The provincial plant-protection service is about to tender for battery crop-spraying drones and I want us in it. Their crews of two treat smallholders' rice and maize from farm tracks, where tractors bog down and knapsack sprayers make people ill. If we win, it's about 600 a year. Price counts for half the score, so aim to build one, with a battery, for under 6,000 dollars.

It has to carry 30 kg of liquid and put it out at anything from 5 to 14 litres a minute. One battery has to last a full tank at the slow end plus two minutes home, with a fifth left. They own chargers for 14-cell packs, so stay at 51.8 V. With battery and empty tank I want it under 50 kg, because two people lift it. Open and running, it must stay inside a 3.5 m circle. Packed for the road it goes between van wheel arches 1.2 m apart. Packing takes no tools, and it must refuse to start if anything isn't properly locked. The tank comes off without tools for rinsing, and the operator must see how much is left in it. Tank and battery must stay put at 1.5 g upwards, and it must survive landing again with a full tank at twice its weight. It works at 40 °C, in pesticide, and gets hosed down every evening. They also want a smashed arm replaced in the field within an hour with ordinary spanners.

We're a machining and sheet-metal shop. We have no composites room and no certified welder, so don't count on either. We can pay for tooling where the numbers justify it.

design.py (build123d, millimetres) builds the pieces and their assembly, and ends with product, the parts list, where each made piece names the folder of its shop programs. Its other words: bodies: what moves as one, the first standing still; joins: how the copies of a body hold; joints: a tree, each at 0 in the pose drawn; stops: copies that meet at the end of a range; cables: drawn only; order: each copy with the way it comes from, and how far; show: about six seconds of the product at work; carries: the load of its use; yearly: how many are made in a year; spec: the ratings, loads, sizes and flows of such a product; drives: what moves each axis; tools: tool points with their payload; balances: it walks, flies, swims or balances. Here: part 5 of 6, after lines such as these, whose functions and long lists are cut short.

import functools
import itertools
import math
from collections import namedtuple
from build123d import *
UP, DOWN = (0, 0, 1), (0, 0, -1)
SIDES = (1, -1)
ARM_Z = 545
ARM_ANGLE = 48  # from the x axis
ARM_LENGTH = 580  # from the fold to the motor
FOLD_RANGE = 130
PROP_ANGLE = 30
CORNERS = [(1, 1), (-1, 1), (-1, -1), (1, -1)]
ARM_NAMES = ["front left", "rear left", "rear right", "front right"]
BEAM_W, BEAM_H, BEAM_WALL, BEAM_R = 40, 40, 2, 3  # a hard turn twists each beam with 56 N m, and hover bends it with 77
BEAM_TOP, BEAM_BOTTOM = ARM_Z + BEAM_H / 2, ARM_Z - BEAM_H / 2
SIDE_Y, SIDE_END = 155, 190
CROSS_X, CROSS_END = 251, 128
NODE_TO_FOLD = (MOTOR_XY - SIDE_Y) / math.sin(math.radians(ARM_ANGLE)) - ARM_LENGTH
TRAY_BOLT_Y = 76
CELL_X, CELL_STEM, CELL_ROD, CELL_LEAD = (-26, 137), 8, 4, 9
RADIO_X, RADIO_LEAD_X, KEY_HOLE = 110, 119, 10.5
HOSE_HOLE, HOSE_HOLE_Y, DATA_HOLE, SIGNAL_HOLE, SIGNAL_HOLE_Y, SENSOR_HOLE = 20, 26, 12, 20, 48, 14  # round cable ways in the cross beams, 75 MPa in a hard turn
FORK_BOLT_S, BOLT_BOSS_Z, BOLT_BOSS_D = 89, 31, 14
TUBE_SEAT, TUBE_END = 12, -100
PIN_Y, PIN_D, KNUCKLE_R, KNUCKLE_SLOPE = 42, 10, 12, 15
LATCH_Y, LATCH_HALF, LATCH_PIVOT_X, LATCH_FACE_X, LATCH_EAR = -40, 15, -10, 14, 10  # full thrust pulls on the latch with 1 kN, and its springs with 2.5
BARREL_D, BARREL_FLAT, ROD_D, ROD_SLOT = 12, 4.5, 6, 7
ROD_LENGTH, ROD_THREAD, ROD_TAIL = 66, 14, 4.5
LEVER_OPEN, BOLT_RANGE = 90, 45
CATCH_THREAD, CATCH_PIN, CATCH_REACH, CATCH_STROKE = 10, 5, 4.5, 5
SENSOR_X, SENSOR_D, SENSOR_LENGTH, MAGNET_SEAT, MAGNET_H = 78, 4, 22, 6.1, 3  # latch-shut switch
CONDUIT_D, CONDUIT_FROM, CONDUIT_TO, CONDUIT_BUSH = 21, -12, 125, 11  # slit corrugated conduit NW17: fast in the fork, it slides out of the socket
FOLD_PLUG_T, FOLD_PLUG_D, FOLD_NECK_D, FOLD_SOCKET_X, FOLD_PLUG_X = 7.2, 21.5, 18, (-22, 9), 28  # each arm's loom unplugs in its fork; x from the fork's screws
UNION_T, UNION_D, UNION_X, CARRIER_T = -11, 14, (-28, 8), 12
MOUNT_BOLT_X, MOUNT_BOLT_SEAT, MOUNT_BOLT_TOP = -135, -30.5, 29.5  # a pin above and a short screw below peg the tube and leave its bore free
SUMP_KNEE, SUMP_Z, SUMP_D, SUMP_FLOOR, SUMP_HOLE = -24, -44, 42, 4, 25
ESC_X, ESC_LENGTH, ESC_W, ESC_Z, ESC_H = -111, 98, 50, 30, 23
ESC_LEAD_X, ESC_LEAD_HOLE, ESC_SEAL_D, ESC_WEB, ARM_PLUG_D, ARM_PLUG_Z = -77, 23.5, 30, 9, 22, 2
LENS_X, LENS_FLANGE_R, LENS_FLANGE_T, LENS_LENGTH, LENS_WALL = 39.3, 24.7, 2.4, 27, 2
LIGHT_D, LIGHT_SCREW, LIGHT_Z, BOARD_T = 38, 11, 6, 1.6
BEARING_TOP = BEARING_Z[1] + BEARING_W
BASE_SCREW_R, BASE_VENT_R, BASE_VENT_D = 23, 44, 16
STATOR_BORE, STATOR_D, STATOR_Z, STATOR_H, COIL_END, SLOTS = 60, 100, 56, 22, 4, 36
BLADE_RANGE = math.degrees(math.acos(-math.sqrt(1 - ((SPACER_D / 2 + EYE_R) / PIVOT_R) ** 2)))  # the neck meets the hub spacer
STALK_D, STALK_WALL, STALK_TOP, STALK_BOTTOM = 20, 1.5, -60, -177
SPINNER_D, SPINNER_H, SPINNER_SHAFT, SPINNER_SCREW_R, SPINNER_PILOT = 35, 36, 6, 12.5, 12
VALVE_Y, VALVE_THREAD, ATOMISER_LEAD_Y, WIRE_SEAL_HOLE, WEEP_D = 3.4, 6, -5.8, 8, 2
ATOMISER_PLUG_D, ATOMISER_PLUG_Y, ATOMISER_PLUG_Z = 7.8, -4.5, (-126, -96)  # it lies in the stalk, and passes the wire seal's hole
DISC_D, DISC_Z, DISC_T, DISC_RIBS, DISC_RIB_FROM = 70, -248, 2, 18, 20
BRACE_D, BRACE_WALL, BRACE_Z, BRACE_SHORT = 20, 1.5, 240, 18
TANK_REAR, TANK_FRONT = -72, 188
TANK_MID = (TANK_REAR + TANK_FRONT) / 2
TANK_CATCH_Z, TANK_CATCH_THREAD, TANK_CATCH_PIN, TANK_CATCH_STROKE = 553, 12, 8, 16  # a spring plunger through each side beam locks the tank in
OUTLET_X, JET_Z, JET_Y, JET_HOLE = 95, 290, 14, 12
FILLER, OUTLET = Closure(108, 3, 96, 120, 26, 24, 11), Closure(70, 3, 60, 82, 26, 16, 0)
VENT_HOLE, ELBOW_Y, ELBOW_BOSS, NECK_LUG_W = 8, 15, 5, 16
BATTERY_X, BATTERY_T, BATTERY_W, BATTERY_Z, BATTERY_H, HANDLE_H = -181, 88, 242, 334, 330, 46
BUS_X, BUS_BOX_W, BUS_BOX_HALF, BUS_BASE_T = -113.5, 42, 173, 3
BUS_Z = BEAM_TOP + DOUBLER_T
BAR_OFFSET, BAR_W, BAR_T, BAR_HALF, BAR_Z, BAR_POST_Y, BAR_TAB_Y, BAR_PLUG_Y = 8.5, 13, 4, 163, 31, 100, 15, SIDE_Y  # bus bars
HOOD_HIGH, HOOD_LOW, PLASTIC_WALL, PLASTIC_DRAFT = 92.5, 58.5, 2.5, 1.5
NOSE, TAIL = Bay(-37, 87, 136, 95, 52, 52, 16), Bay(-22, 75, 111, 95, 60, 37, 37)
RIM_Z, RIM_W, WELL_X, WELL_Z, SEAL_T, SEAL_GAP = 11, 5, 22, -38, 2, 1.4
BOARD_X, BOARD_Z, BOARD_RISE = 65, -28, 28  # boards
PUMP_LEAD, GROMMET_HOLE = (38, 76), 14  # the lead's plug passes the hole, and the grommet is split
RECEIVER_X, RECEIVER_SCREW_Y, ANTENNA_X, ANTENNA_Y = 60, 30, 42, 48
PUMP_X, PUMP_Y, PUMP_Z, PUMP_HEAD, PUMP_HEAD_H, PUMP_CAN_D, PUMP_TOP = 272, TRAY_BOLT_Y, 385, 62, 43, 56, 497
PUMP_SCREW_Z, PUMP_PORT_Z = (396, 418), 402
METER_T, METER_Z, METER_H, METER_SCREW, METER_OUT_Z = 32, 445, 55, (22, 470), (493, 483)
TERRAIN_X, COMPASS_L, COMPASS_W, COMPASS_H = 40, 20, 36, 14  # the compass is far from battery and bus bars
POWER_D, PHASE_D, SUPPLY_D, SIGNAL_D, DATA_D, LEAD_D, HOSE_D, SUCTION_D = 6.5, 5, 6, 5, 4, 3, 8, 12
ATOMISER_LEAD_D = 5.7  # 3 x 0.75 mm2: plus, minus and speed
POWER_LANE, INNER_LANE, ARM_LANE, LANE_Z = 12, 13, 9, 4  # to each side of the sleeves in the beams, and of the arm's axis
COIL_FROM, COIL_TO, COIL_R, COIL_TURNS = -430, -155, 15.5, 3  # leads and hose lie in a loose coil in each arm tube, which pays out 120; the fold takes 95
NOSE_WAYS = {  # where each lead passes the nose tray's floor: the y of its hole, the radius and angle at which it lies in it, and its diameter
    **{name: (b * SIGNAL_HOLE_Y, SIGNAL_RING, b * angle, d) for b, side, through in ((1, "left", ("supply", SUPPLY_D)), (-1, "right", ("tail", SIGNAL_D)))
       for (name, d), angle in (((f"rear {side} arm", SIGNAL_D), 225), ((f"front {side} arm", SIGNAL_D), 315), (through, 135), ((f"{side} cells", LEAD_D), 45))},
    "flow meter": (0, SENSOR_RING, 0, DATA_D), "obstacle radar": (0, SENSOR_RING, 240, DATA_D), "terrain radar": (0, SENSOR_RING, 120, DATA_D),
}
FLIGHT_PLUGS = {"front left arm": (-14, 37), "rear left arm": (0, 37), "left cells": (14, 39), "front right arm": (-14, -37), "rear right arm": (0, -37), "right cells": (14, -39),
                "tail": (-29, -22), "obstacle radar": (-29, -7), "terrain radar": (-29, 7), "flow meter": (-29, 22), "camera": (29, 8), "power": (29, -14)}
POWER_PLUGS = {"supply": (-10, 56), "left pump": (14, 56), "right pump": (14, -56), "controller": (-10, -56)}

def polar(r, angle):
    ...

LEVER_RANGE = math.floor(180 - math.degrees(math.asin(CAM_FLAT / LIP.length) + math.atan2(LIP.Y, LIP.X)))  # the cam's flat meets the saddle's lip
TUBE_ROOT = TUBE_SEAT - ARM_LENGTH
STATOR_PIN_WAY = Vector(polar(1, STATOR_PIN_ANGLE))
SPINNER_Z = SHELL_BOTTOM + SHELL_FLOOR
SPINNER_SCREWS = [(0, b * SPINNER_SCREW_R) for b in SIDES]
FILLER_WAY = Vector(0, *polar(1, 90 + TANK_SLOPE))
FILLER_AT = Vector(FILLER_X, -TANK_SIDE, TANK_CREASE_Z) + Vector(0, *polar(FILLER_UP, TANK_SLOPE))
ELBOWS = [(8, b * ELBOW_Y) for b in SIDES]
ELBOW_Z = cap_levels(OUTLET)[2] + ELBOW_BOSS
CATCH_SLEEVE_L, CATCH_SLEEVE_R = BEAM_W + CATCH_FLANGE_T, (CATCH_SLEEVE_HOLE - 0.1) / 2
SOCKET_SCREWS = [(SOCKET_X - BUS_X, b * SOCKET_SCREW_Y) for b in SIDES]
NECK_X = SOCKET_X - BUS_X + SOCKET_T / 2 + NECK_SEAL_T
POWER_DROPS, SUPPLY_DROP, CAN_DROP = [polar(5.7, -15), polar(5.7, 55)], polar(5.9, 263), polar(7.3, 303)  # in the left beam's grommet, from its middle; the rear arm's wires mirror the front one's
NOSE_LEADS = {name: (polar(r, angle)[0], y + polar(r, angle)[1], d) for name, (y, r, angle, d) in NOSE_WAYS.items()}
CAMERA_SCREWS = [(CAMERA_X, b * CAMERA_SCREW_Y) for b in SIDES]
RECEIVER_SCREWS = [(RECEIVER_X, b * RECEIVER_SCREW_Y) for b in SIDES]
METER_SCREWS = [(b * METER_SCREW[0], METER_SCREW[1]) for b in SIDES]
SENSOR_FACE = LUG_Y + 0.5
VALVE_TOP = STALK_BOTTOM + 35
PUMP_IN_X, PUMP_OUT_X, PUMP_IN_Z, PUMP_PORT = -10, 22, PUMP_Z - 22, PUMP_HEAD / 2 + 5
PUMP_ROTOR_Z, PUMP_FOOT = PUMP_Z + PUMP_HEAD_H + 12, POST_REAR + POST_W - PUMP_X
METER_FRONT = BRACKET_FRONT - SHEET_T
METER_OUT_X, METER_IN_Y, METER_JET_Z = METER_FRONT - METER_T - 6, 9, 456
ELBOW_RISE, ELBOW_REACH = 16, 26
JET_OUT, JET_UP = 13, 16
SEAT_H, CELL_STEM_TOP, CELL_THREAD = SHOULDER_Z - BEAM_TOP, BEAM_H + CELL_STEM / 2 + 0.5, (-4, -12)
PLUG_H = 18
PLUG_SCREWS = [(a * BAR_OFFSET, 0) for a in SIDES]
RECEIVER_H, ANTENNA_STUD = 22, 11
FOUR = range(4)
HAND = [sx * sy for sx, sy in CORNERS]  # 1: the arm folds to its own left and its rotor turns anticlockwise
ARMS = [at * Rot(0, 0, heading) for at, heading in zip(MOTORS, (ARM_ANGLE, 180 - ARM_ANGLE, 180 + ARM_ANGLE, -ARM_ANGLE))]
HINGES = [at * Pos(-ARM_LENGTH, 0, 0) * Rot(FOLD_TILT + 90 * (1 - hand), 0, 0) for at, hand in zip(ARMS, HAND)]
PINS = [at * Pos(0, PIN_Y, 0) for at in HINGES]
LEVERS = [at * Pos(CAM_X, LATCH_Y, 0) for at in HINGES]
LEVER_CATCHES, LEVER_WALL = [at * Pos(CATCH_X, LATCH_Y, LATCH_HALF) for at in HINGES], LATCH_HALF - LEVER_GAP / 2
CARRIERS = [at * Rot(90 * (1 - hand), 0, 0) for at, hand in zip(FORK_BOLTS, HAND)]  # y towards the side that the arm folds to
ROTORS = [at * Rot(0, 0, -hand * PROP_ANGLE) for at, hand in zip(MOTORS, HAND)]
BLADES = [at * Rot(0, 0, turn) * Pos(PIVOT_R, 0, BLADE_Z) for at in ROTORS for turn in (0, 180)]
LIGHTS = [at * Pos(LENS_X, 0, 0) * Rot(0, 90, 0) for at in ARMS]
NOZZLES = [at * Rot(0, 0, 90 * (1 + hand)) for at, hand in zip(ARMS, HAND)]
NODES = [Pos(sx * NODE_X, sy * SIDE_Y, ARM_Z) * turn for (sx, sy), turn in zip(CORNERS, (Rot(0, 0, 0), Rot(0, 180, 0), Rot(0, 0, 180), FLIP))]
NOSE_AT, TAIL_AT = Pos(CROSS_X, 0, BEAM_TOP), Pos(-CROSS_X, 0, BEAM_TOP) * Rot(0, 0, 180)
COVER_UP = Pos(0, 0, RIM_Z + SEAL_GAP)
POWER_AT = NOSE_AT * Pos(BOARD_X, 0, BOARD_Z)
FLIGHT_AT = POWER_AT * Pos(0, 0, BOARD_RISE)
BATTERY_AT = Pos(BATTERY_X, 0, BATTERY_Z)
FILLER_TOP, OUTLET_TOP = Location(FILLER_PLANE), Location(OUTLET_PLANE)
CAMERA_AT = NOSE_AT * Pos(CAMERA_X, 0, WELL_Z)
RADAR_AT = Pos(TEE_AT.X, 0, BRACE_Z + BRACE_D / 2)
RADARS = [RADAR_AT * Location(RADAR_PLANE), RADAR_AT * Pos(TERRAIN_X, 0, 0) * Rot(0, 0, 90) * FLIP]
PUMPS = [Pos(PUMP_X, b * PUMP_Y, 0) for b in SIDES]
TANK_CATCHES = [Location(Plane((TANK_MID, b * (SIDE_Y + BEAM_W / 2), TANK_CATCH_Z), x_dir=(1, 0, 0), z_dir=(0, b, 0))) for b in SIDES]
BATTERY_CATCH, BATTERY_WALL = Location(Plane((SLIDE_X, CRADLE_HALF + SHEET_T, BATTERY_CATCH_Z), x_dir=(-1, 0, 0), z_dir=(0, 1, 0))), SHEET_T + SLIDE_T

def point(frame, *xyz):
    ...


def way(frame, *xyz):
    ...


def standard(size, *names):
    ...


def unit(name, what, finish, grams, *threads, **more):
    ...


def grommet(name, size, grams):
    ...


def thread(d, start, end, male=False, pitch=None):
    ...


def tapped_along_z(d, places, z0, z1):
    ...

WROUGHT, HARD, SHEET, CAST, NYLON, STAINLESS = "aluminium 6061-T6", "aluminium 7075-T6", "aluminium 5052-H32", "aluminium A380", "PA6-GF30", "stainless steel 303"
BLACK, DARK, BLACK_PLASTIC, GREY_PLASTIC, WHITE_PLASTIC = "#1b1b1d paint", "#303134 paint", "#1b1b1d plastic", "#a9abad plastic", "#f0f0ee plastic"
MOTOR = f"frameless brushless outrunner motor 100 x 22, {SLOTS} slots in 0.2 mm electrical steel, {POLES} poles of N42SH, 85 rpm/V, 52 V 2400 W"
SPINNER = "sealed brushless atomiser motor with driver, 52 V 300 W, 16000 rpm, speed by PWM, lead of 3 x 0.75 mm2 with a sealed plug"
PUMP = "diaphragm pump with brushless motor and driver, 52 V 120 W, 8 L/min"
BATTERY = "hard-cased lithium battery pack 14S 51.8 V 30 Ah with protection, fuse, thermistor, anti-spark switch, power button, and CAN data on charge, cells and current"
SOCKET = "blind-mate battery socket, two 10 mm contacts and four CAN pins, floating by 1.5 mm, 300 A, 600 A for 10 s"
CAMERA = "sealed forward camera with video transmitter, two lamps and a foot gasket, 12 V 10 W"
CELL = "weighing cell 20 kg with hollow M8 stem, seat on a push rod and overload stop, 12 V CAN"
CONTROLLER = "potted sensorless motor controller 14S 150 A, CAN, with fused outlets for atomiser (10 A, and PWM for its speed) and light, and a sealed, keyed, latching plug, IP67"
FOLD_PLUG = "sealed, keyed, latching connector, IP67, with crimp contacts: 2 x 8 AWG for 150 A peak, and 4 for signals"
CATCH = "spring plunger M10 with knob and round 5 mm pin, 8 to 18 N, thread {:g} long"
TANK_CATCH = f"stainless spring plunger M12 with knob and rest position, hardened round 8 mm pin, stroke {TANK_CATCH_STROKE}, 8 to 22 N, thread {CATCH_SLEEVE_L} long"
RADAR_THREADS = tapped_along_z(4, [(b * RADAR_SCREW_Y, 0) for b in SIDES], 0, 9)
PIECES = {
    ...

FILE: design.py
    **standard("ISO7380 M6x60", "Bay bolt", "Rail bolt"), **standard("ISO7380 M4x25", "Pump screw"), **standard("ISO7380 M4x35", "Tee bolt"), **standard("ISO4035 M8", "Cell nut"),
    "Arm magnet": {"bought": "MAGNET 6x3"}, "Board insert": {"bought": "INSERT M3x6"}, "Bearing outer": {"bought": "BEARING 6002"}, "Bearing inner": {"bought": "BEARING 6002"},  # the bearings are sealed on both sides
    "Mount pin": {"bought": "ISO2338 5x8"}, "Stator pin": {"bought": "ISO2338 3x8"}, "Lens ring": {"bought": "ORING 44x2", "material": "rubber FKM"},
    **unit("Crush sleeve", "spacer sleeve 6.2 x 8.9 x 38", "aluminium", 3.4, material=HARD),
    **unit("Bus sleeve", "spacer sleeve 6.2 x 8.9 x 47", "aluminium", 4.2, material=HARD), **unit("Tray sleeve", "spacer sleeve 6.2 x 8.9 x 40.5", "aluminium", 3.6, material=HARD),
    **unit("Guide sleeve", "flanged compression limiter 6.4 x 11 x 3", "stainless steel", 3, material="stainless steel 304"),
    **unit("Locator sleeve", "flanged compression limiter 6.4 x 11 x 6", "stainless steel", 4, material="stainless steel 304"),
    **grommet("Power grommet", "18 x 22 for a 4 mm wall", 1.4), **grommet("Hose grommet", "16.4 x 20", 0.8), **grommet("Data grommet", "9 x 12", 0.4), **grommet("Phase grommet", "12 x 16 for a 3 mm wall", 0.8),
    **unit("Fold socket", FOLD_PLUG, "#e0a010 plastic", 18), **unit("Fold plug", FOLD_PLUG, "#e0a010 plastic", 14), **unit("Hose union", "push-fit straight union for 8 mm hose", BLACK_PLASTIC, 6, material="acetal (POM)"),
    **unit("Bay washer", "bonded sealing washer 6.4 x 12 x 1.6", "stainless steel", 1, material="stainless steel 304"),
    **unit("Battery catch", CATCH.format(BATTERY_WALL - 0.5), "stainless steel", 13, thread(CATCH_THREAD, (0, 0, 0), (0, 0, 0.5 - BATTERY_WALL), True)), **unit("Battery catch pin", CATCH.format(BATTERY_WALL - 0.5), BLACK_PLASTIC, 8),
    **unit("Tank catch", TANK_CATCH, "blackened stainless steel", 32, thread(TANK_CATCH_THREAD, (0, 0, 0), (0, 0, -CATCH_SLEEVE_L), True)), **unit("Tank catch pin", TANK_CATCH, BLACK_PLASTIC, 24),
    **unit("Nose vent", "snap-in membrane vent 8 mm, IP67", BLACK_PLASTIC, 1, material="PP"), **unit("Compass", "sealed CAN compass with adhesive foot, 12 V 0.2 W", BLACK_PLASTIC, 15),
    **unit("Hinge bush", "flanged plain bush 10 x 12 x 10", "bronze", 4, material="phosphor bronze"),
    **unit("Arm sensor", "unipolar Hall switch 4 mm, 5 V, on at 30 mT, off at 22 mT", "stainless steel", 1),  # it faces the magnet's south pole, and closes only once the lever is past its dead centre
    **unit("Hinge spring", "stack of four disc springs DIN 6796 M8, 8.4 x 18, free height 10.4, 5 kN at 9.6", "stainless steel", 12),
    **unit("Latch spring", "stack of four disc springs DIN 6796 M6, 6.4 x 14, free height 8, 2.5 kN at 7.5", "stainless steel", 6),
    **unit("Lever catch", CATCH.format(LEVER_WALL - 0.5), "stainless steel", 10, thread(CATCH_THREAD, (0, 0, 0), (0, 0, 0.5 - LEVER_WALL), True)), **unit("Lever catch pin", CATCH.format(LEVER_WALL - 0.5), BLACK_PLASTIC, 7),
    **unit("Conduit holder", "split holder for corrugated conduit NW17 in a 37 mm bore", BLACK_PLASTIC, 8, material="PA6"), **unit("Conduit guide", "split bell-mouth bush 22.5 x 30 x 11", BLACK_PLASTIC, 3, material="PA6"),
    **unit("Motor controller", CONTROLLER, DARK, 320), **unit("Arm plug", CONTROLLER, "#e0a010 plastic", 15),
    **unit("Stator", MOTOR, "steel", 460), **unit("Winding", MOTOR, "copper", 330), **unit("Magnet ring", MOTOR, "steel", 250),
    **unit("Preload spring", "bearing preload wave washer 27 x 31.5, free height 3, 80 N at 1.3", "stainless steel", 1),
    **unit("Bearing spacer", "ground spacer sleeve 15.1 x 19 x 11", "stainless steel", 9, material="stainless steel 304"), **unit("Bell spacer", "ground spacer sleeve 15.1 x 19 x 6", "stainless steel", 5, material="stainless steel 304"),
    **unit("Shaft washer", "thick washer 6.4 x 20 x 3", "stainless steel", 7),
    **unit("Blade sleeve", "hard-anodised spacer sleeve 8.2 x 18 x 22", "aluminium", 12, material=HARD), **unit("Blade bush", "knurled bush 18.1 x 22 x 20", "brass", 21, material="brass C360"),
    **unit("Blade spring", "wave washer 18.4 x 28 x 0.5, three waves, free height 1.4, 200 N at 1", "stainless steel", 1),
    **unit("Blade washer", "friction washer 18.2 x 28 x 0.5", WHITE_PLASTIC, 0.3, material="PA6"),
    **unit("Wire seal", "split cable seal for a 5.7 mm lead in an 8 mm hole", "black rubber", 0.6, material="rubber FKM"), **unit("Feed seal", "lip seal 4 x 7 x 3", "black rubber", 0.2, material="rubber FKM"),
    **unit("Anti-drip valve", "anti-drip check valve 0.7 bar, M8 with O-ring, push-fit for 8 mm hose", BLACK_PLASTIC, 5, thread(8, (0, 0, STALK_BOTTOM), (0, 0, STALK_BOTTOM - VALVE_THREAD), True)),
    **unit("Atomiser motor", SPINNER, "aluminium", 130, *tapped_along_z(3, SPINNER_SCREWS, SPINNER_Z, SPINNER_Z + 7)),
    **unit("Atomiser rotor", SPINNER, "stainless steel", 35, *tapped_along_z(3, [(0, 0)], DISC_Z + DISC_T, DISC_Z + DISC_T + 8)),
    **unit("Atomiser plug", SPINNER, BLACK_PLASTIC, 4),
    **unit("Filler screen", "filler basket 96 mm, 30 mesh", WHITE_PLASTIC, 45, material="PP"), **unit("Strainer", "suction strainer 60 mm, 50 mesh", "stainless steel", 20, material="PP"),
    **unit("Cap vent", "snap-in breather valve 8 mm, 20 L/min of air", BLACK_PLASTIC, 2, material="PP"), **unit("Agitator", "spin-weld agitator jet 1.5 mm, shut-off coupling for 8 mm hose", BLACK_PLASTIC, 8, material="HDPE"),
    **unit("Suction elbow", "swivel hose elbow M12 with O-ring, shut-off coupling for 12 mm hose", BLACK_PLASTIC, 14, thread(12, (0, 0, 0), (0, 0, -8), True), material="PP"),
    **unit("Weighing cell", CELL, BLACK, 55, thread(CELL_STEM, (0, 0, BEAM_H - 2), (0, 0, CELL_STEM_TOP), True), *tapped_along_z(CELL_ROD, [(0, 0)], *CELL_THREAD)),
    **unit("Tank seat", CELL, BLACK, 12, thread(CELL_ROD, *((0, 0, z) for z in CELL_THREAD), True)),
    **unit("Radio", "2.4 GHz control and telemetry radio with antenna, 12 V 1.5 W", BLACK_PLASTIC, 55, thread(5, (0, 0, 0), (0, 0, -13))),
    **unit("Battery", BATTERY, "#c9cacb plastic", 11100), **unit("Battery handle", BATTERY, "#c9cacb plastic", 100),
    **unit("Battery socket", SOCKET, BLACK_PLASTIC, 150, *tapped_along_z(4, [(0, y) for _, y in SOCKET_SCREWS], 0, 10)),
    **unit("Socket contact", SOCKET, "gold", 10, material="brass C360"),
    **unit("Power plug", "keyed power plug for bus bars, with crimp contacts, 2 x 150 A, a fused 15 A outlet and a CAN pass-through", "#e0a010 plastic", 45, *tapped_along_z(4, PLUG_SCREWS, 0, -9)),
    **unit("Board damper", "vibration-damping standoff M3 x 26", BLACK_PLASTIC, 3, thread(3, (0, 0, 0), (0, 0, -6), True), thread(3, (0, 0, BOARD_RISE - BOARD_T), (0, 0, BOARD_RISE - BOARD_T - 6))),
    **grommet("Grommet", "5 x 14, split", 1),
    **unit("Camera", CAMERA, BLACK_PLASTIC, 120, *tapped_along_z(4, [(0, y) for _, y in CAMERA_SCREWS], 0, -10)), **unit("Camera lamp", CAMERA, "#f4f0d8 plastic", 3),
    **unit("Receiver", "RTK satellite receiver, 12 V 2 W", "aluminium", 110, *tapped_along_z(4, [(0, y) for _, y in RECEIVER_SCREWS], 0, 10)),
    **unit("Antenna", "helical satellite antenna, M12 stud with O-ring", "#c9cacb plastic", 30, thread(12, (0, 0, 0), (0, 0, -ANTENNA_STUD), True)),
    **unit("Pump", PUMP, BLACK_PLASTIC, 520, *[thread(4, (PUMP_FOOT, 0, z), (PUMP_FOOT + 10, 0, z)) for z in PUMP_SCREW_Z]), **unit("Pump rotor", PUMP, "steel", 110),
    **unit("Flow meter", "two-channel flow meter with distributor, 16 L/min, 12 V", BLACK_PLASTIC, 140, *[thread(4, (METER_FRONT, y, z), (METER_FRONT - 10, y, z)) for y, z in METER_SCREWS]),
    **unit("Obstacle radar", "77 GHz obstacle radar, 12 V 3 W", BLACK_PLASTIC, 90, *RADAR_THREADS), **unit("Terrain radar", "24 GHz terrain radar, 12 V 2 W", GREY_PLASTIC, 85, *RADAR_THREADS),
}


def of(name, k=0, each=1):
    """The copies of a piece that belong to the k-th arm, corner or side."""
    return [f"{name}-{k * each + j + 1}" for j in range(each)]


def one(name, k=0):
    return f"{name}-{k + 1}"


def blade(k, j, what="blade"):
    return one(f"Left {what}" if HAND[k] > 0 else f"Right {what}", k // 2 * 2 + j)


# ================================================================ bodies, joints and drives
ARM_PIECES = {"Hinge socket": 1, "Hinge bush": 2, "Arm sensor": 1, "Arm tube": 1, "Upper mount": 1, "Lower mount": 1, "Mount screw": 6, "Mount bolt": 1, "Motor controller": 1, "Controller screw": 4,
              "Light lens": 1, "Light board": 1, "Light screw": 2, "Motor base": 1, "Motor screw": 4, "Stator": 1, "Winding": 1, "Bearing outer": 2, "Bearing sleeve": 1, "Stalk joint": 1, "Stalk": 1,
              "Stalk screw": 2, "Wire seal": 1, "Atomiser cap": 1, "Anti-drip valve": 1, "Atomiser shell": 1, "Atomiser motor": 1, "Atomiser screw": 2, "Feed plug": 1, "Feed pipe": 1, "Shell screw": 2,
              "Tube screw": 2, "Latch saddle": 1, "Saddle screw": 2, "Conduit guide": 1, "Arm plug": 1, "Preload spring": 1,
              "Mount pin": 1, "Mount seal": 2, "Controller seal": 1, "Lens ring": 1, "Phase grommet": 1, "Stator pin": 1, "Feed seal": 1, "Atomiser plug": 1}
ROTOR_PIECES = {"Bearing inner": 2, "Bearing spacer": 1, "Motor shaft": 1, "Bell spacer": 1, "Shaft washer": 1, "Shaft screw": 1, "Rotor bell": 1, "Magnet ring": 1, "Hub plate": 1, "Hub spacer": 1, "Hub cap": 1, "Hub screw": 4,
                "Blade bolt": 2, "Blade sleeve": 2, "Blade spring": 2, "Blade washer": 4}
ROTOR_RPM, DISC_RPM, PUMP_RPM = 4400, 16000, 3600  # without load
STOW_OUT = 4  # the folded blades lie along their arm, turned a little away from the tank
STOW_TURN = [hand * (ARM_ANGLE + PROP_ANGLE - 90 + STOW_OUT) for hand in HAND]
BODIES, JOINTS, STOPS, DRIVES, JOINS = {"frame": []}, [], [], [], []


def hinge(name, on, moves, frame, at, axis=UP, **more):
    JOINTS.append({"name": name, "type": "hinge", "on": on, "moves": moves, "at": point(frame, *at), "axis": way(frame, *axis), **more})


def stop(joint, at, *between):
    STOPS.append({"joint": joint, "at": at, "between": between})


def plunger(name, on, frame, pin, body, stroke=CATCH_STROKE):
    BODIES[name] = [pin]
    JOINTS.append({"name": name, "type": "slide", "on": on, "moves": name, "at": point(frame, 0, 0, 0), "axis": way(frame, *UP), "range": [0, stroke], "holds_by": [pin, body]})
    stop(name, 0, pin, body), stop(name, stroke, pin, body)


def stowed(k):
    name = ARM_NAMES[k]
    return {f"{name} rotor": STOW_TURN[k], f"{name} blade 1": STOW_FOLD[k], f"{name} blade 2": -STOW_FOLD[k]}


SHELLS = [[one("Corner shell" if (hand > 0) == on_top else "Threaded corner shell", k) for k, hand in enumerate(HAND)] for on_top in (False, True)]  # lower, upper
LOCKED = [("Hub screw", 4, "Rotor bell"), ("Blade bolt", 2, "Hub plate"), ("Motor screw", 4, "Motor base"), ("Mount screw", 6, "Upper mount"), ("Corner screw", 4, "Threaded corner shell"), ("Stalk screw", 2, "Atomiser cap"),
          ("Controller screw", 4, "Upper mount"), ("Atomiser screw", 2, "Atomiser motor"), ("Shell screw", 2, "Atomiser cap"), ("Feed plug", 1, "Atomiser cap"), ("Tube screw", 2, "Hinge socket"),
          ("Saddle screw", 2, "Hinge socket"), ("Lever catch", 1, "Latch lever"), ("Mount bolt", 1, "Lower mount"), ("Holder screw", 1, "Hinge fork")]
BEAM_SLEEVES = {"Side beam": [of("Crush sleeve", k, 6) for k in range(2)], "Cross beam": [of("Crush sleeve", 3 + k, 4) for k in range(2)]}
STOW_FOLD = [-90, -90, 90, 90]
for k, name in enumerate(ARM_NAMES):
    arm, rotor, disc, bolt, lever, catch, fold = (f"{name} {what}" for what in ("arm", "rotor", "disc", "latch bolt", "latch lever", "latch catch", "fold"))
    socket, fork, rod, cam, saddle = (one(what, k) for what in ("Hinge socket", "Hinge fork", "Latch rod", "Latch lever", "Latch saddle"))
    BODIES[arm] = [copy for piece, each in ARM_PIECES.items() for copy in of(piece, k, each)]
    BODIES[rotor] = [copy for piece, each in ROTOR_PIECES.items() for copy in of(piece, k, each)]
    BODIES[disc] = [one(piece, k) for piece in ("Atomiser rotor", "Atomiser disc", "Disc screw")]
    BODIES[bolt] = [one(piece, k) for piece in ("Latch anchor", "Latch barrel", "Latch rod", "Latch spring", "Latch nut")]
    BODIES[lever] = [cam, one("Lever catch", k), one("Arm magnet", k)]
    unlatched = {catch: CATCH_STROKE, lever: LEVER_OPEN}
    hinge(bolt, "frame", bolt, HINGES[k], (LATCH_PIVOT_X, LATCH_Y, 0), DOWN, range=[0, BOLT_RANGE], after=unlatched, holds_by=[cam, saddle])
    hinge(lever, bolt, lever, LEVERS[k], (0, 0, 0), DOWN, range=[0, LEVER_RANGE], after={catch: CATCH_STROKE}, holds_by=[cam, saddle])
    plunger(catch, lever, LEVER_CATCHES[k], one("Lever catch pin", k), one("Lever catch", k))
    hinge(fold, "frame", arm, HINGES[k], (0, PIN_Y, 0), range=[0, FOLD_RANGE], after={**unlatched, bolt: BOLT_RANGE, **stowed(k)}, holds_by=[fork, one("Hinge bush", 2 * k + 1)])
    hinge(rotor, arm, rotor, ROTORS[k], (0, 0, BEARING_TOP))
    hinge(disc, arm, disc, NOZZLES[k], (0, 0, SPINNER_Z))
    stop(bolt, 0, rod, socket), stop(bolt, BOLT_RANGE, rod, fork), stop(lever, 0, cam, socket), stop(lever, LEVER_RANGE, cam, saddle), stop(fold, 0, socket, fork), stop(fold, FOLD_RANGE, socket, fork)
    for j in range(2):
        pivot = f"{name} blade {j + 1}"
        skin, core, bush = BODIES[pivot] = [blade(k, j), blade(k, j, "blade core"), one("Blade bush", 2 * k + j)]
        JOINS += [[skin, core, "overmould"], [bush, core, "press"]]
        hinge(pivot, rotor, pivot, BLADES[2 * k + j], (0, 0, 0), range=[-int(BLADE_RANGE), int(BLADE_RANGE)], holds_by=[one("Blade washer", 4 * k + 2 * j + 1), core])
    DRIVES += [
        {"joint": rotor, "by": [one("Stator", k), one("Magnet ring", k)], "rated": 9, "peak": 17, "speed": ROTOR_RPM * 6, "brake": False},  # 0.112 N m/A at 80 and 150 A
        {"joint": disc, "by": [one("Atomiser motor", k), one("Atomiser rotor", k)], "rated": 0.15, "peak": 0.25, "speed": DISC_RPM * 6, "brake": False},  # 4 L/min at full speed take 0.14
    ]
    JOINS += [
        *[[bush, socket, "press"] for bush in of("Hinge bush", k, 2)], [one("Arm tube", k), socket, "glue"], [one("Arm sensor", k), socket, "glue"], [one("Arm magnet", k), cam, "glue"],
        [one("Conduit guide", k), socket, "glue"], [one("Bearing sleeve", k), one("Motor base", k), "glue"], [one("Feed pipe", k), one("Atomiser shell", k), "glue"], [one("Feed seal", k), one("Atomiser cap", k), "press"],
        [one("Fold socket", k), one("Socket carrier", k), "snap"], [one("Mount pin", k), one("Upper mount", k), "press"], [one("Phase grommet", k), one("Motor base", k), "snap"],
        *[[seal, one("Lower mount", k), "glue"] for seal in of("Mount seal", k, 2)], [one("Controller seal", k), one("Upper mount", k), "glue"],
        [one("Bus sleeve", k), one("Side beam", k % 2), "glue"], [one("Tray sleeve", k), one("Cross beam", k // 2), "glue"],
        [one("Shaft screw", k), one("Motor shaft", k), "glue"], [one("Disc screw", k), one("Atomiser rotor", k), "glue"], [rod, one("Latch anchor", k), "glue"],  # threadlocker
        *[[screw, shell[k], "glue"] for screw, shell in zip(of("Fork screw", k, 2), SHELLS[::-1])], [one("Cell nut", k), one("Weighing cell", k), "glue"], [one("Leg screw", k), SHELLS[0][k], "glue"],  # threadlocker
        *[[screw, one(into, k), "glue"] for what, each, into in LOCKED for screw in of(what, k, each)],  # threadlocker
        [one("Upper mount", k), one("Arm tube", k), "clamp"], [one("Lower mount", k), one("Arm tube", k), "clamp"],
        [one("Stator", k), one("Motor base", k), "glue"], [one("Stator pin", k), one("Motor base", k), "press"], [one("Magnet ring", k), one("Rotor bell", k), "glue"], [one("Motor shaft", k), one("Rotor bell", k), "press"],
        [one("Bearing outer", 2 * k + 1), one("Motor base", k), "press"],
        [one("Stalk joint", k), one("Lower mount", k), "snap"], [one("Stalk", k), one("Stalk joint", k), "glue"], [one("Wire seal", k), one("Atomiser cap", k), "press"],  # the stalk swings in its rubber joint when it is knocked; here it is part of the arm
        [one("Foot pad", k), one("Gear loop", k // 2), "press"],
        *[[one(half, k), held, "clamp"] for half in ("Tee clamp", "Tee back") for held in (one("Gear loop", k // 2), one("Gear brace", int(k in (1, 2))))],
        [one("Board insert", k), "Nose tray-1", "press"],  # knurled, and set hot
        ["Tank-1", one("Tank seat", k), "rests"],  # the two tank catches keep it down; it lifts out once they are pulled and its three hoses are uncoupled, and its outlet cap unscrews; neither is a joint here
    ]
for k, side in enumerate(("left", "right")):
    BODIES[f"{side} pump"] = [one("Pump rotor", k)]
    hinge(f"{side} pump", "frame", f"{side} pump", PUMPS[k], (0, 0, PUMP_ROTOR_Z))
    DRIVES.append({"joint": f"{side} pump", "by": [one("Pump", k), one("Pump rotor", k)], "rated": 0.25, "peak": 0.6, "speed": PUMP_RPM * 6, "brake": False})
    JOINS += [[one("Grommet", k), "Nose tray-1", "snap"], [one("Bay bolt", k), one("Pump post", k), "glue"]]  # threadlocker
    JOINS += [[one("Beam doubler", k), one("Side beam", k), "glue"], [one("Power grommet", k), one("Side beam", k), "snap"], [one("Hose grommet", k), "Cross beam-1", "snap"]]
    JOINS += [[sleeve, one(name, k), "glue"] for name, sleeves in BEAM_SLEEVES.items() for sleeve in sleeves[k]]
    JOINS += [[one("Catch sleeve", k), one("Side beam", k), "glue"], [one("Tank catch", k), one("Catch sleeve", k), "glue"]]  # epoxy, and threadlocker
    plunger(f"{side} tank catch", "frame", TANK_CATCHES[k], one("Tank catch pin", k), one("Tank catch", k), TANK_CATCH_STROKE)
plunger("battery catch", "frame", BATTERY_CATCH, "Battery catch pin-1", "Battery catch-1")
BODIES["battery"], BODIES["filler cap"] = ["Battery-1", "Battery handle-1"], ["Filler cap-1", "Filler gasket-1", "Cap vent-1"]
JOINTS += [
    {"name": "battery", "type": "slide", "on": "frame", "moves": "battery", "at": point(BATTERY_AT, 0, 0, 0), "axis": UP, "range": [0, BATTERY_H], "comes_out": True, "after": {"battery catch": CATCH_STROKE},
     "holds_by": ["Battery catch pin-1", "Battery-1"]},
    {"name": "filler cap", "type": "screw", "on": "frame", "moves": "filler cap", "at": tuple(FILLER_AT), "axis": tuple(FILLER_WAY), "pitch": FILLER.pitch, "range": [0, 2160], "comes_out": True},
]
stop("battery", 0, "Battery-1", "Battery cradle-1")
JOINS += [
    ["Filler neck-1", "Tank-1", "weld"], ["Outlet neck-1", "Tank-1", "weld"], ["Agitator-1", "Tank-1", "weld"],  # spin welds
    ["Filler screen-1", "Filler neck-1", "rests"], ["Cap vent-1", "Filler cap-1", "snap"], ["Filler gasket-1", "Filler cap-1", "press"],
    ["Nose seal-1", "Nose tray-1", "glue"], ["Tail seal-1", "Tail tray-1", "glue"], ["Lead seal-1", "Nose tray-1", "glue"],  # self-adhesive
    ["Bus seal-1", "Bus base-1", "glue"], ["Neck seal-1", "Battery socket-1", "glue"], ["Compass-1", "Radar bracket-1", "glue"],  # self-adhesive
    ["Grommet-3", "Tail tray-1", "snap"], ["Nose vent-1", "Nose tray-1", "snap"], ["Data grommet-1", "Cross beam-1", "snap"],
]


# ================================================================ cables and hoses
# Rails
#   51.8 V, 220 A in loaded hover and 580 A for seconds: battery (its button works the anti-spark switch and cuts every drive) > socket > bus bars > one keyed plug on each side
#   51.8 V, 15 A: fused outlet of the left plug > supply lead > power board
#   12 V, 1 A three times (A: camera and flow meter; B: radars, cells and right radio; C: receiver and left radio), and 5 V: converters on the power board > link > flight controller, which makes 3.3 V
#   On the power board each radar, cell chain, radio and the receiver has a current limiter of its own, so that a shorted lead takes only its own unit down.
# Loads
#   rotor motor, 150 A peak:  two 8 AWG wires from the plug > fold plug > motor controller on its arm > three 10 AWG phase wires; speed by CAN in the arm's signal lead
#   atomiser, 6 A:            a lead of 3 x 0.75 mm2 from the plug of that motor controller, which sets its speed by PWM as the CAN commands
#   light 0.1 A at 12 V, latch-shut switch: leads from the same plug
#   pump, 3 A:                fused outlet of the power board, speed by PWM in the same lead, through a resistor and a clamp
#   weighing cells and radio: one CAN chain on each side, with two 12 V cores; the left one goes on to the battery's data pins, for charge, cell voltages, current and temperature
#   receiver, radars, flow meter and camera: a lead each, all to the flight controller; the compass hangs on the terrain radar's, and the two antennas give a second heading
#   No drive has a brake or an encoder. The radio's stop command disarms the motor controllers; they can't be armed while a latch lever is off its lug or a weighing cell doesn't feel the tank.
# The sleeves are bonded into the empty beams. The lines are then drawn through their lanes and laid into the open corners, and their crimp contacts click into the plugs.
# Each arm's loom is made on the bench, coil and plugs included, and goes in from the tube's outer end; it is plugged and coupled in the fork. A new hose is drawn in by the old one.
CABLES = []
Run = namedtuple("Run", "at way")
LANE_FROM, HOSE_LANE_FROM, DROP_RUN, PAIR = 75, 53, 28, LEAD_D / 2 + 0.1
SIGNAL_Z, THROUGH_Z, HOSE_Z, CELL_Z, POWER_Z = 535.5, 542, 550, 557.5, (541.5, 534.5)
DIPS = {SIGNAL_Z: (15, 530.5), THROUGH_Z: (9, 534), HOSE_Z: (13, 541)}  # lane and height at which each line passes under the tank catch's sleeve
DIP_FLAT, DIP_RUN, LINK_LANE, LINK_Z = 10, 55, 6.5, 541  # the lead from the radio to the rear cell runs beside them
FLIGHT_PLUG_Z, POWER_PLUG_Z = FLIGHT_AT.position.Z + BOARD_T + 4, POWER_AT.position.Z + BOARD_T + 8


def cable(d, *legs, finish="black rubber"):
    """Each leg is a body and the corners on it; the corners are rounded to three diameters. A Run is passed in its own direction."""
    corners = [(body, p if isinstance(p, Run) else Run(Vector(p), None)) for body, points in legs for p in points]
    ways = [(b.at - a.at).normalized() for (_, a), (_, b) in zip(corners, corners[1:])]
    marks = [(corners[0][0], corners[0][1].at, corners[0][1].way or ways[0])]
    for (body, (corner, given)), before, after in zip(corners[1:], ways, ways[1:]):
        lead = 0 if given else 3 * d * math.tan(math.radians(before.get_angle(after)) / 2)
        marks += [(body, corner - before * lead, before), (body, corner + after * lead, after)] if lead > 1.5 else [(body, corner, (given or before + after).normalized())]
    marks.append((corners[-1][0], corners[-1][1].at, corners[-1][1].way or ways[-1]))
    marks = [mark for mark, following in zip(marks, marks[1:]) if (following[1] - mark[1]).length > 1] + marks[-1:]
    CABLES.append({"d": d, "finish": finish, "through": [[body, [round(v, 2) for v in p], [round(v, 3) for v in w]] for body, p, w in marks]})


def in_arm(k, *points):
    """x from the motor, t towards the side that the arm folds to, z."""
    return [point(ARMS[k], x, HAND[k] * t, z) for x, t, z in points]


def run_in_arm(k, at, along=(1, 0, 0)):
    return Run(Vector(in_arm(k, at)[0]), Vector(way(ARMS[k], along[0], HAND[k] * along[1], along[2])))


def in_conduit(t, z):
    """Where a lane lies in the conduit; the hose takes the most room."""
    return ((5, 1.4) if z > 0 else (2.2, -4.7)) if t > 0 else (0.5, 5.9) if z > 0 else (-4.4, 0)


def coiled(k, t, z):
    """The slack of one lane in an arm tube: it leaves the conduit, winds round the tube's axis and comes back to its lane."""
    quarters, start = 4 * COIL_TURNS, math.degrees(math.atan2(z, t))
    step = (COIL_TO - COIL_FROM) / (quarters + 2)
    runs = [((x, *in_conduit(t, z)), (1, 0, 0)) for x in (TUBE_ROOT, CONDUIT_TO - ARM_LENGTH + 3)]
    for j in range(1, quarters):
        angle = start + 90 * j
        runs.append(((COIL_FROM + (j + 1) * step, *polar(COIL_R, angle)), (step, *polar(COIL_R * math.pi / 2, angle + 90))))
    runs.append(((COIL_TO, t, z), (1, 0, 0)))
    return [run_in_arm(k, *run) for run in runs]


def in_fork(k, x, t, z):
    """x from the fork's screws."""
    return run_in_arm(k, (FORK_BOLT_S + x - NODE_TO_FOLD - ARM_LENGTH, t, z))


def through_arm(k, t, z, *end, start=None):
    """From the fold plug, or from start, through conduit and coil to the motor mount."""
    lane = in_conduit(t, z)
    start = start or in_fork(k, FOLD_PLUG_X, lane[0] + 0.8, 0.95 * lane[1])
    return ("frame", [start, run_in_arm(k, (CONDUIT_FROM - ARM_LENGTH, *lane))]), (f"{ARM_NAMES[k]} arm", [*coiled(k, t, z), *in_arm(k, (MOUNT_BOLT_X + 5, t, z)), *end])


def from_node(k, s, t, z):
    return in_arm(k, (s - NODE_TO_FOLD - ARM_LENGTH, t, z))[0]


def beam_to_arm(k, lane, t, z):
    """Where a lane of the side beam meets one of the arm."""
    c, n = polar(1, ARM_ANGLE)
    return from_node(k, (lane - t * c) / n, t, z - ARM_Z)


def round_corner(sx, sy, z):
    """From the inner lane of a cross beam to that of a side beam."""
    return [(sx * x, sy * y, z) for x, y in ((CROSS_X - INNER_LANE + 0.5, SIDE_Y - 3), (SIDE_END + 8, SIDE_Y - INNER_LANE))]


def under_catch(sy, z):
    """Rearward in the inner lane of a side beam, and under the sleeve of the tank catch."""
    spots = ((DIP_RUN, INNER_LANE, z), (DIP_FLAT, *DIPS[z]), (-DIP_FLAT, *DIPS[z]), (-DIP_RUN, INNER_LANE, z))
    return [Run(Vector(TANK_MID + x, sy * (SIDE_Y - lane), height), Vector(-1, 0, 0)) for x, lane, height in spots]


def cross_lane(side, sy, z, y=LANE_FROM):
    """Where a lead or hose has left the front beam's middle for its outer or inner lane."""
    return CROSS_X + side * INNER_LANE, sy * y, z


def arch(start, end, z, *via):
    return [start, *[(*p[:2], z) for p in (start, *via, end)], end]


def flight_plug(name):
    return (*point(FLIGHT_AT, *FLIGHT_PLUGS[name], 0)[:2], FLIGHT_PLUG_Z)


def to_nose(name, plug, z, over, *via):
    """From a plug in the nose, over the height given and down through the lead seal to z."""
    x, y, _ = NOSE_LEADS[name]
    return arch(plug, (CROSS_X + x, y, z), over, *via)

def through_beam(name, over, z):
    """From the flight controller down through the front beam, drawn together in its grommet, to z."""
    x, y = polar(0.59 * DATA_D, NOSE_WAYS[name][2])
    return [*to_nose(name, flight_plug(name), BEAM_TOP - 5, over), (CROSS_X + x, y, BEAM_BOTTOM + 5), (CROSS_X + x, y, z)]


def power_plug(name):
    return (*point(POWER_AT, *POWER_PLUGS[name], 0)[:2], POWER_PLUG_Z)


PLUG_Z = BUS_Z + BAR_Z - PLUG_H
SOCKET_POWER, SOCKET_SIGNAL_T, CORNER_TURN_S = (FOLD_PLUG_T + 2.8, 3.6), FOLD_PLUG_T - 4.2, 33
SLACK_LOOP = [((7, 5, 0), (1, 0, 0)), ((24, 6, 17), UP), ((7, 9, 34), (-1, 0, 0)), ((-10, 13, 17), DOWN), ((0, -ATOMISER_PLUG_Y, SUMP_Z + 6), DOWN)]  # lets the atomiser's plug be drawn out of the stalk
for k, (name, (sx, sy)) in enumerate(zip(ARM_NAMES, CORNERS)):
    arm = f"{name} arm"

    def into_plug(t, z):
        return run_in_arm(k, (ESC_LEAD_X - ARM_PLUG_D / 2 + 1, t, z))

    cable(CONDUIT_D, ("frame", [point(HINGES[k], CONDUIT_FROM, 0, 0), point(HINGES[k], -2, 0, 0)]), (arm, [point(HINGES[k], x, 0, 0) for x in (2, CONDUIT_TO)]), finish=BLACK_PLASTIC)
    for side, z, (dx, dy), high, colour in zip(SIDES, POWER_Z, POWER_DROPS, (14, 7), ("#b01c18 plastic", "black rubber")):
        drop, (t, up) = (BUS_X + sx * dx, sy * (SIDE_Y + dy)), SOCKET_POWER
        cable(POWER_D, ("frame", [(*drop, PLUG_Z), (*drop, z), (BUS_X + sx * DROP_RUN, sy * (SIDE_Y + POWER_LANE), z), beam_to_arm(k, POWER_LANE, t, z), in_fork(k, FOLD_SOCKET_X[0], t, side * up)]), finish=colour)
        cable(POWER_D, *through_arm(k, ARM_LANE, side * LANE_Z, into_plug(4, high)), finish=colour)
    x, y, z = CROSS_X + sx * (HOSE_D / 2 + 0.1), sy * HOSE_HOLE_Y, METER_OUT_Z[sx < 0]
    hose = [(METER_OUT_X, y, z), (x, y, z), (x, y, HOSE_Z), cross_lane(sx, sy, HOSE_Z, HOSE_LANE_FROM)]
    signal = [*to_nose(arm, flight_plug(arm), SIGNAL_Z, 595 if sx > 0 else 602), cross_lane(sx, sy, SIGNAL_Z)]
    for line, t, z in ((hose, UNION_T, HOSE_Z), (signal, SOCKET_SIGNAL_T, SIGNAL_Z)):
        line += [cross_lane(1, sy, z, CROSS_END + 4)] if sx > 0 else [*round_corner(1, sy, z), *under_catch(sy, z), beam_to_arm(k, -INNER_LANE, t, z)]
        line.append(from_node(k, CORNER_TURN_S, t, z - ARM_Z))
    cable(SIGNAL_D, ("frame", [*signal, in_fork(k, FOLD_SOCKET_X[0], SOCKET_SIGNAL_T, 0)]))
    cable(SIGNAL_D, *through_arm(k, -ARM_LANE, LANE_Z, into_plug(-4, 8)))
    cable(HOSE_D, ("frame", [*hose, in_fork(k, UNION_X[0], UNION_T, 0)]))
    cable(HOSE_D, *through_arm(k, -ARM_LANE, -LANE_Z, *in_arm(k, (0, -VALVE_Y, -LANE_Z), (0, -VALVE_Y, VALVE_TOP)), start=in_fork(k, UNION_X[1], UNION_T, 0)))
    sensed = ((SENSOR_X, SENSOR_FACE + SENSOR_LENGTH), (SENSOR_X, -14), (CONDUIT_TO + 10, -14))
    cable(LEAD_D, (arm, [*[point(HINGES[k], x, y, 0) for x, y in sensed], *coiled(k, -4, 13)[2:], *in_arm(k, (MOUNT_BOLT_X, -6, 13), (TUBE_END - 10, -6, 14)), into_plug(-4, 14)]))
    front = ESC_LEAD_X + ARM_PLUG_D / 2 - 0.5
    cable(LEAD_D, (arm, in_arm(k, (front, -2, 10), (LENS_X - 30, 0, 10), (LENS_X - 15, 0, 0), (LENS_X + LIGHT_Z - 6, 0, 0))))
    cable(ATOMISER_LEAD_D, (arm, [run_in_arm(k, (front, 4, 6)), *[run_in_arm(k, *run) for run in SLACK_LOOP], *in_arm(k, (0, -ATOMISER_PLUG_Y, ATOMISER_PLUG_Z[1]))]))
    cable(ATOMISER_LEAD_D, (arm, in_arm(k, (0, -ATOMISER_PLUG_Y, ATOMISER_PLUG_Z[0]), (0, -ATOMISER_LEAD_Y - 0.2, STALK_BOTTOM + 8), (0, -ATOMISER_LEAD_Y, STALK_BOTTOM - 4), (0, -ATOMISER_LEAD_Y, SPINNER_Z + SPINNER_H))))
    for j in (-1, 0, 1):
        (x, t), z = polar(PHASE_D * 0.6, 180 - 120 * j), ESC_Z + 3
        cable(PHASE_D, (arm, in_arm(k, (ESC_X + ESC_LENGTH / 2, j * (PHASE_D + 1), z), (x - BASE_VENT_R, t, z), (x - BASE_VENT_R, t, STATOR_Z - COIL_END))))

for b, side in zip(SIDES, ("left", "right")):
    rear, front = (x + CELL_LEAD for x in CELL_X)

    def down_to(x, off):
        """From the inner lane down through a hole in the side beam's floor, off from its middle."""
        return [(x + 15, b * (SIDE_Y - INNER_LANE), CELL_Z), (x, b * (SIDE_Y + off), CELL_Z), (x, b * (SIDE_Y + off), BEAM_BOTTOM)]

    def past_stem(x, off):
        """Up from a cell, and round its stem on one side."""
        return [(x, b * (SIDE_Y + PAIR), BEAM_BOTTOM), Run(Vector(x, b * (SIDE_Y + PAIR), ARM_Z - 3), Vector(UP)), Run(Vector(x - CELL_LEAD - 3, b * (SIDE_Y + off), CELL_Z - 3), Vector(-1, 0, 0))]

    cable(LEAD_D, ("frame", [*to_nose(f"{side} cells", flight_plug(f"{side} cells"), CELL_Z, 590), cross_lane(-1, b, CELL_Z), *round_corner(1, b, CELL_Z), *down_to(front, -PAIR)]))
    cable(LEAD_D, ("frame", [*past_stem(front, 7), Run(Vector(RADIO_LEAD_X, b * (SIDE_Y + PAIR), SIGNAL_Z), Vector(DOWN)), (RADIO_LEAD_X, b * (SIDE_Y + PAIR), BEAM_BOTTOM)]))
    rise, fall = ([(x, b * (SIDE_Y - PAIR), z) for z in (BEAM_BOTTOM, LINK_Z)] for x in (RADIO_LEAD_X, rear))
    link = [Run(Vector(x, b * (SIDE_Y - LINK_LANE), LINK_Z), Vector(-1, 0, 0)) for x in (RADIO_LEAD_X - DROP_RUN, rear + DROP_RUN)]
    cable(LEAD_D, ("frame", [*rise, *link, *fall[::-1]]))
    if b > 0:
        drop = (BUS_X + CAN_DROP[0], SIDE_Y + CAN_DROP[1])
        cable(LEAD_D, ("frame", [*past_stem(rear, -7), (*drop, CELL_Z - 3), (*drop, PLUG_Z)]))
        cable(LEAD_D, ("frame", [(BUS_X, BAR_PLUG_Y - 11.5, PLUG_Z + 3), (BUS_X, 0, PLUG_Z + 3), (BUS_X + NECK_X, 0, PLUG_Z + 3)]))
    cable(SIGNAL_D, ("frame", arch(power_plug(f"{side} pump"), (CROSS_X + PUMP_LEAD[0], b * PUMP_LEAD[1], PUMP_TOP), 568)))
    x, y, z = point(OUTLET_TOP, ELBOWS[0][0] + ELBOW_REACH, -b * ELBOW_Y, ELBOW_Z + ELBOW_RISE)
    inlet = (PUMP_X + PUMP_IN_X, b * PUMP_Y)
    cable(SUCTION_D, ("frame", [(x, y, z), (TANK_FRONT + 25, y, z), (*inlet, PUMP_IN_Z - 75), (*inlet, PUMP_IN_Z)]))
    x, y = PUMP_X + PUMP_OUT_X, b * METER_IN_Y
    cable(HOSE_D, ("frame", [(x, b * (PUMP_Y - PUMP_PORT), PUMP_PORT_Z), (x, y, PUMP_PORT_Z), (x, y, METER_Z - 4)]))
    x, y, z = point(TAIL_AT * COVER_UP, ANTENNA_X, b * ANTENNA_Y, TAIL.high - ANTENNA_STUD)
    top = point(TAIL_AT, ANTENNA_X, b * RECEIVER_SCREW_Y, WELL_Z + PLASTIC_WALL + RECEIVER_H)
    cable(LEAD_D, ("frame", [(x, y, z), (x, y, z - 12), (*top[:2], top[2] + 12), top]))

drop = (BUS_X + SUPPLY_DROP[0], SIDE_Y + SUPPLY_DROP[1])
cable(SUPPLY_D, ("frame", [*to_nose("supply", power_plug("supply"), THROUGH_Z, 598), cross_lane(-1, 1, THROUGH_Z), *round_corner(1, 1, THROUGH_Z), *under_catch(1, THROUGH_Z), (CELL_X[0], SIDE_Y - INNER_LANE, THROUGH_Z), (*drop, THROUGH_Z), (*drop, PLUG_Z)]))
cable(SIGNAL_D, ("frame", arch(power_plug("controller"), flight_plug("power"), 583)))
cable(SIGNAL_D, ("frame", [*to_nose("tail", flight_plug("tail"), THROUGH_Z, 585.5, (CROSS_X + 32, -68)), cross_lane(-1, -1, THROUGH_Z), *round_corner(1, -1, THROUGH_Z), *under_catch(-1, THROUGH_Z), *round_corner(-1, -1, THROUGH_Z)[::-1], (INNER_LANE - CROSS_X, -TRAY_BOLT_Y + 4, THROUGH_Z),
                           *arch((-CROSS_X, -SIGNAL_HOLE_Y, THROUGH_Z), point(TAIL_AT, RECEIVER_X, 0, WELL_Z + PLASTIC_WALL + RECEIVER_H), 588)]))
cable(LEAD_D, ("frame", arch(flight_plug("camera"), point(CAMERA_AT, 0, 0, 0), 582)))
cable(DATA_D, ("frame", [*through_beam("flow meter", 585, METER_Z + METER_H - 4), (METER_FRONT - METER_T, 0, METER_Z + METER_H - 4)]))
back = RADARS[0].position - Vector(way(RADARS[0], 0, 0, 30))
cable(DATA_D, ("frame", [*through_beam("obstacle radar", 591, back.Z - 6), back, RADARS[0].position]))
cable(DATA_D, ("frame", [*through_beam("terrain radar", 591, BRACE_Z + 40), RADARS[1].position + Vector(0, 0, 16), RADARS[1].position]))
cable(LEAD_D, ("frame", [point(RADAR_AT, x, -3.5, z) for x, z in ((COMPASS_L / 2, COMPASS_H - 2), (TERRAIN_X, COMPASS_H - 2), (TERRAIN_X, 0))]))
cable(HOSE_D, ("frame", [(METER_OUT_X, JET_Y, METER_JET_Z), (TANK_FRONT + JET_OUT, JET_Y, METER_JET_Z), (TANK_FRONT + JET_OUT, JET_Y, JET_Z + JET_UP)]))


# ================================================================ order of assembly
def put(copies, towards=None, travel=60, frame=Location(), **more):
    """towards: the side that the copies come from, in the frame's axes."""
    step = {"put": [copies] if isinstance(copies, str) else copies, **more}
    return {**step, "from": way(frame, *towards), "travel": travel} if towards else step


def group(name, *steps):
    return {"group": name, "steps": list(steps)}


def arm_steps(k):
    """Builds one arm on the bench, and pins it to its fork."""
    name, arm, fold, pin = ARM_NAMES[k], ARMS[k], HINGES[k], PINS[k]
    this = functools.partial(one, k=k)
    lower, upper = ([one("Bearing outer", 2 * k + j), one("Bearing inner", 2 * k + j)] for j in range(2))
    return [
        group(f"{name} bell", put(this("Rotor bell")), put(this("Magnet ring"), DOWN, 40), put(this("Motor shaft"), UP, 50)),
        group(f"{name} motor", put(this("Motor base")), put(upper, DOWN, 40), put(this("Bearing sleeve"), DOWN, 30), put(this("Bearing spacer"), DOWN, 30), put(lower, DOWN, 20),
              put(this("Stator pin"), STATOR_PIN_WAY, 30, arm), put(this("Phase grommet"), DOWN, 10), put([this("Stator"), this("Winding")], UP, 40),
              put(this("Bell spacer"), UP, 20), put(f"@{name} bell", UP, 50), put(this("Shaft washer"), DOWN, 10), put(this("Shaft screw"), DOWN, 20)),
        group(f"{name} drive", put(this("Upper mount")), put(this("Mount pin"), UP, 15), put(this("Controller seal"), UP, 10), put(this("Preload spring"), UP, 10), put(f"@{name} motor", UP, 20), put(of("Motor screw", k, 4), DOWN),
              put(this("Motor controller"), UP, 50), put(of("Controller screw", k, 4), UP, 30)),
        group(f"{name} light", put(this("Light lens")), put(this("Light board"), DOWN, 20, LIGHTS[k]), put(of("Light screw", k, 2), DOWN, 20, LIGHTS[k]), put(this("Lens ring"), UP, 30, LIGHTS[k])),
        group(f"{name} spinner", put(this("Atomiser shell")), put(this("Feed pipe"), DOWN, 60), put([this("Atomiser motor"), this("Atomiser rotor"), this("Atomiser plug")], UP, 70), put(of("Atomiser screw", k, 2), DOWN, 20)),
        group(f"{name} atomiser", put(this("Atomiser cap")), put(this("Anti-drip valve"), UP, 30), put(this("Wire seal"), DOWN, 15), put(this("Feed seal"), DOWN, 10), put(this("Feed plug"), (-1, 0, 0), 15, NOZZLES[k]),
              put(f"@{name} spinner", DOWN, 15), *[put(one("Shell screw", 2 * k + j), (0, b, 0), 15, NOZZLES[k]) for j, b in enumerate(SIDES)],
              put(this("Atomiser disc"), DOWN, 15), put(this("Disc screw"), DOWN, 15)),
        group(f"{name} sprayer", put(this("Lower mount")), put(of("Mount seal", k, 2), UP, 10), put(this("Stalk joint"), UP, 100), put(this("Stalk"), DOWN, 40), put(f"@{name} atomiser", DOWN, 80),
              *[put(one("Stalk screw", 2 * k + j), (a, 0, 0), 15, NOZZLES[k]) for j, a in enumerate(SIDES)]),
        group(f"{name} arm", put(this("Hinge socket")), put(one("Hinge bush", 2 * k), UP, 20, pin), put(one("Hinge bush", 2 * k + 1), DOWN, 20, pin), put(this("Conduit guide"), (-1, 0, 0), 20, fold),
              put(this("Latch saddle"), (0, -1, 0), 30, fold), put(of("Saddle screw", k, 2), (1, 0, 0), 15, fold),
              put(this("Arm tube"), (1, 0, 0), 80, arm), put(one("Tube screw", 2 * k), UP, 20, fold), put(one("Tube screw", 2 * k + 1), DOWN, 20, fold), put(this("Arm sensor"), (0, -1, 0), 30, fold),
              put(f"@{name} drive", UP, 40), put(this("Arm plug"), DOWN, 50), put(f"@{name} light", DOWN, 40), put(f"@{name} sprayer", DOWN, 40), put(of("Mount screw", k, 6), DOWN, 25), put(this("Mount bolt"), DOWN, 20)),
        put(this("Fold plug"), (1, 0, 0), 60, fold), put(this("Conduit holder"), (1, 0, 0), 30, fold), put(this("Holder screw"), UP, 20, fold),
        put(f"@{name} arm", (1, 0, 0), 40, fold), put(this("Hinge pin"), UP, 70, pin), *[put(this(what), DOWN, 30, pin) for what in ("Hinge washer", "Hinge spring", "Hinge nut")],
        group(f"{name} lever", put(this("Latch lever")), put(this("Arm magnet"), (0, 1, 0), 25, fold), put(this("Latch barrel"), UP, 35, pin), put(this("Latch rod"), (-1, 0, 0), 30, fold),
              put(this("Latch spring"), (1, 0, 0), 120, fold), put(this("Latch nut"), (1, 0, 0), 120, fold)),
        put(this("Latch anchor"), UP, 35, pin), put(f"@{name} lever", path=[way(fold, ROD_TAIL + BARREL_D / 2 + 0.5, 0, 0), way(fold, 0, -40, 0)]), put([this("Lever catch"), this("Lever catch pin")], UP, 20, fold),
        *[group(f"{name} blade {j + 1}", put(blade(k, j, "blade core")), put(blade(k, j), UP, 20), put(one("Blade bush", 2 * k + j), UP, 20)) for j in range(2)],
        put(this("Hub plate"), UP, 30), put(this("Hub spacer"), UP, 30), put(of("Blade sleeve", k, 2), UP, 20), put(of("Blade spring", k, 2), UP, 20),
        put(of("Blade washer", k, 4)[::2], UP, 20), *[put(f"@{name} blade {j + 1}", UP, 30) for j in range(2)], put(of("Blade washer", k, 4)[1::2], UP, 20),
        put(this("Hub cap"), UP, 20), put(of("Hub screw", k, 4), UP, 50), put(of("Blade bolt", k, 2), UP, 45),
    ]


def nutted(first, count):
    return put([one("Frame nut", first + j) for j in range(count)], DOWN, 15)


def bay_bolted(k, bolts, first, count):
    return [put(of("Bay washer", k, 4), UP, 70), put(of(bolts, 0, 4), UP, 70), nutted(first, count)]


def bolted(first, count):
    return [put([one("Frame bolt", first + j) for j in range(count)], UP, 70), nutted(first, count)]


ORDER = [
    *[group(f"side beam {k + 1}", put(one("Side beam", k)), put(BEAM_SLEEVES["Side beam"][k] + of("Bus sleeve", 0, 4)[k::2], UP, 50), put(one("Beam doubler", k), UP, 20), put(one("Power grommet", k), UP, 20),
            put(one("Catch sleeve", k), DOWN, 50, TANK_CATCHES[k])) for k in range(2)],
    *[group(f"cross beam {k + 1}", put(one("Cross beam", k)), put(BEAM_SLEEVES["Cross beam"][k] + of("Tray sleeve", k, 2), UP, 50)) for k in range(2)],
    *[group(f"carrier {k + 1}", put(one("Socket carrier", k)), put(one("Fold socket", k), (0, 1, 0), 25, CARRIERS[k]), put(one("Hose union", k), (-1, 0, 0), 30, CARRIERS[k])) for k in FOUR],
    put(SHELLS[0]), *[put(f"@{name} {k + 1}", UP, 50) for name in ("side beam", "cross beam") for k in range(2)], put([*of("Hose grommet", 0, 2), "Data grommet-1"], DOWN, 10),
    put(of("Hinge fork", 0, 4), UP, 60), *[put(f"@carrier {k + 1}", (1, 0, 0), 95, HINGES[k]) for k in FOUR], put(SHELLS[1], UP, 40),
    put(of("Fork screw", 0, 8)[::2], UP, 25), put(of("Fork screw", 0, 8)[1::2], DOWN, 25), *[put(of("Corner screw", k, 4), UP, 30, NODES[k]) for k in FOUR], *bolted(0, 10),
    put(of("Rail bracket", 0, 2), UP, 20), put(of("Rail bolt", 0, 2), UP, 70), nutted(14, 2),
    put(of("Leg socket", 0, 4), DOWN, 20), put(of("Leg screw", 0, 4), DOWN, 50), put(of("Battery guide", 0, 2), UP, 20), put(of("Guide sleeve", 0, 4), UP, 45),
    put(of("Corner top screw", 0, 4), UP, 50), put(of("Leg bolt", 0, 4), UP, 70), put(of("Leg nut", 0, 4), DOWN, 50),
    put(["Wide tank locator-1", "Tank locator-1"], DOWN, 20), put(of("Locator sleeve", 0, 4), DOWN, 15), *bolted(10, 4),
    put(of("Weighing cell", 0, 4), DOWN, 55), put(of("Cell nut", 0, 4), UP, 15), put(of("Tank seat", 0, 4), UP, 65), put(of("Radio", 0, 2), DOWN, 20), put(of("Radio screw", 0, 2), UP, 60),
    group("cradle", put("Battery cradle-1"), *[step for k, b in enumerate(SIDES) for step in (put(one("Battery slide", k), (0, -b, 0), 20), put(of("Slide screw", k, 3)[:2], (0, -b, 0), 25), put(of("Slide nut", k, 3)[:2], (0, b, 0), 15))],
          put(of("Battery stay", 0, 2), (-1, 0, 0), 20), put(of("Stay screw", 0, 2), (-1, 0, 0), 20), put(of("Stay nut", 0, 2), (1, 0, 0), 15)),
    put("@cradle", DOWN, 200), *[step for k, b in enumerate(SIDES) for step in (put(one("Slide screw", 3 * k + 2), (0, -b, 0), 25), put(one("Slide nut", 3 * k + 2), (0, b, 0), 15))],
    group("bus", put("Bus base-1"), put("Bus seal-1", UP, 40), put(of("Bus bar", 0, 2), UP, 30), put(of("Bar screw", 0, 4), UP, 25), put(["Battery socket-1", *of("Socket contact", 0, 2)], UP, 50), put(of("Socket screw", 0, 2), DOWN, 20),
          put(of("Terminal screw", 0, 2), UP, 25), put(of("Terminal nut", 0, 2), DOWN, 12), put("Neck seal-1", UP, 50)),
    put("@bus", UP, 120), *[put(one("Power plug", k), (0, b, 0), 40) for k, b in enumerate(SIDES)], put(of("Plug screw", 0, 4), UP, 20), put("Bus hood-1", UP, 110), *bay_bolted(0, "Bus bolt", 16, 4),
    group("pumps", put("Pump bracket-1"), put(of("Pump post", 0, 2), DOWN, 150), *[put([one("Pump", k), one("Pump rotor", k)], DOWN, 120) for k in range(2)], put(of("Pump screw", 0, 4), (-1, 0, 0), 30), put("Flow meter-1", DOWN, 130), put(of("Meter screw", 0, 2), (1, 0, 0), 20)),
    group("nose", put("Nose tray-1"), put(of("Board insert", 0, 4), UP, 50), put(of("Grommet", 0, 2), UP, 60), put("Nose vent-1", DOWN, 10), put(["Camera-1", *of("Camera lamp", 0, 2)], DOWN, 20), put(of("Camera screw", 0, 2), UP, 60)),
    group("tail", put("Tail tray-1"), put("Grommet-3", UP, 30), put("Receiver-1", UP, 60), put(of("Receiver screw", 0, 2), DOWN, 20)),
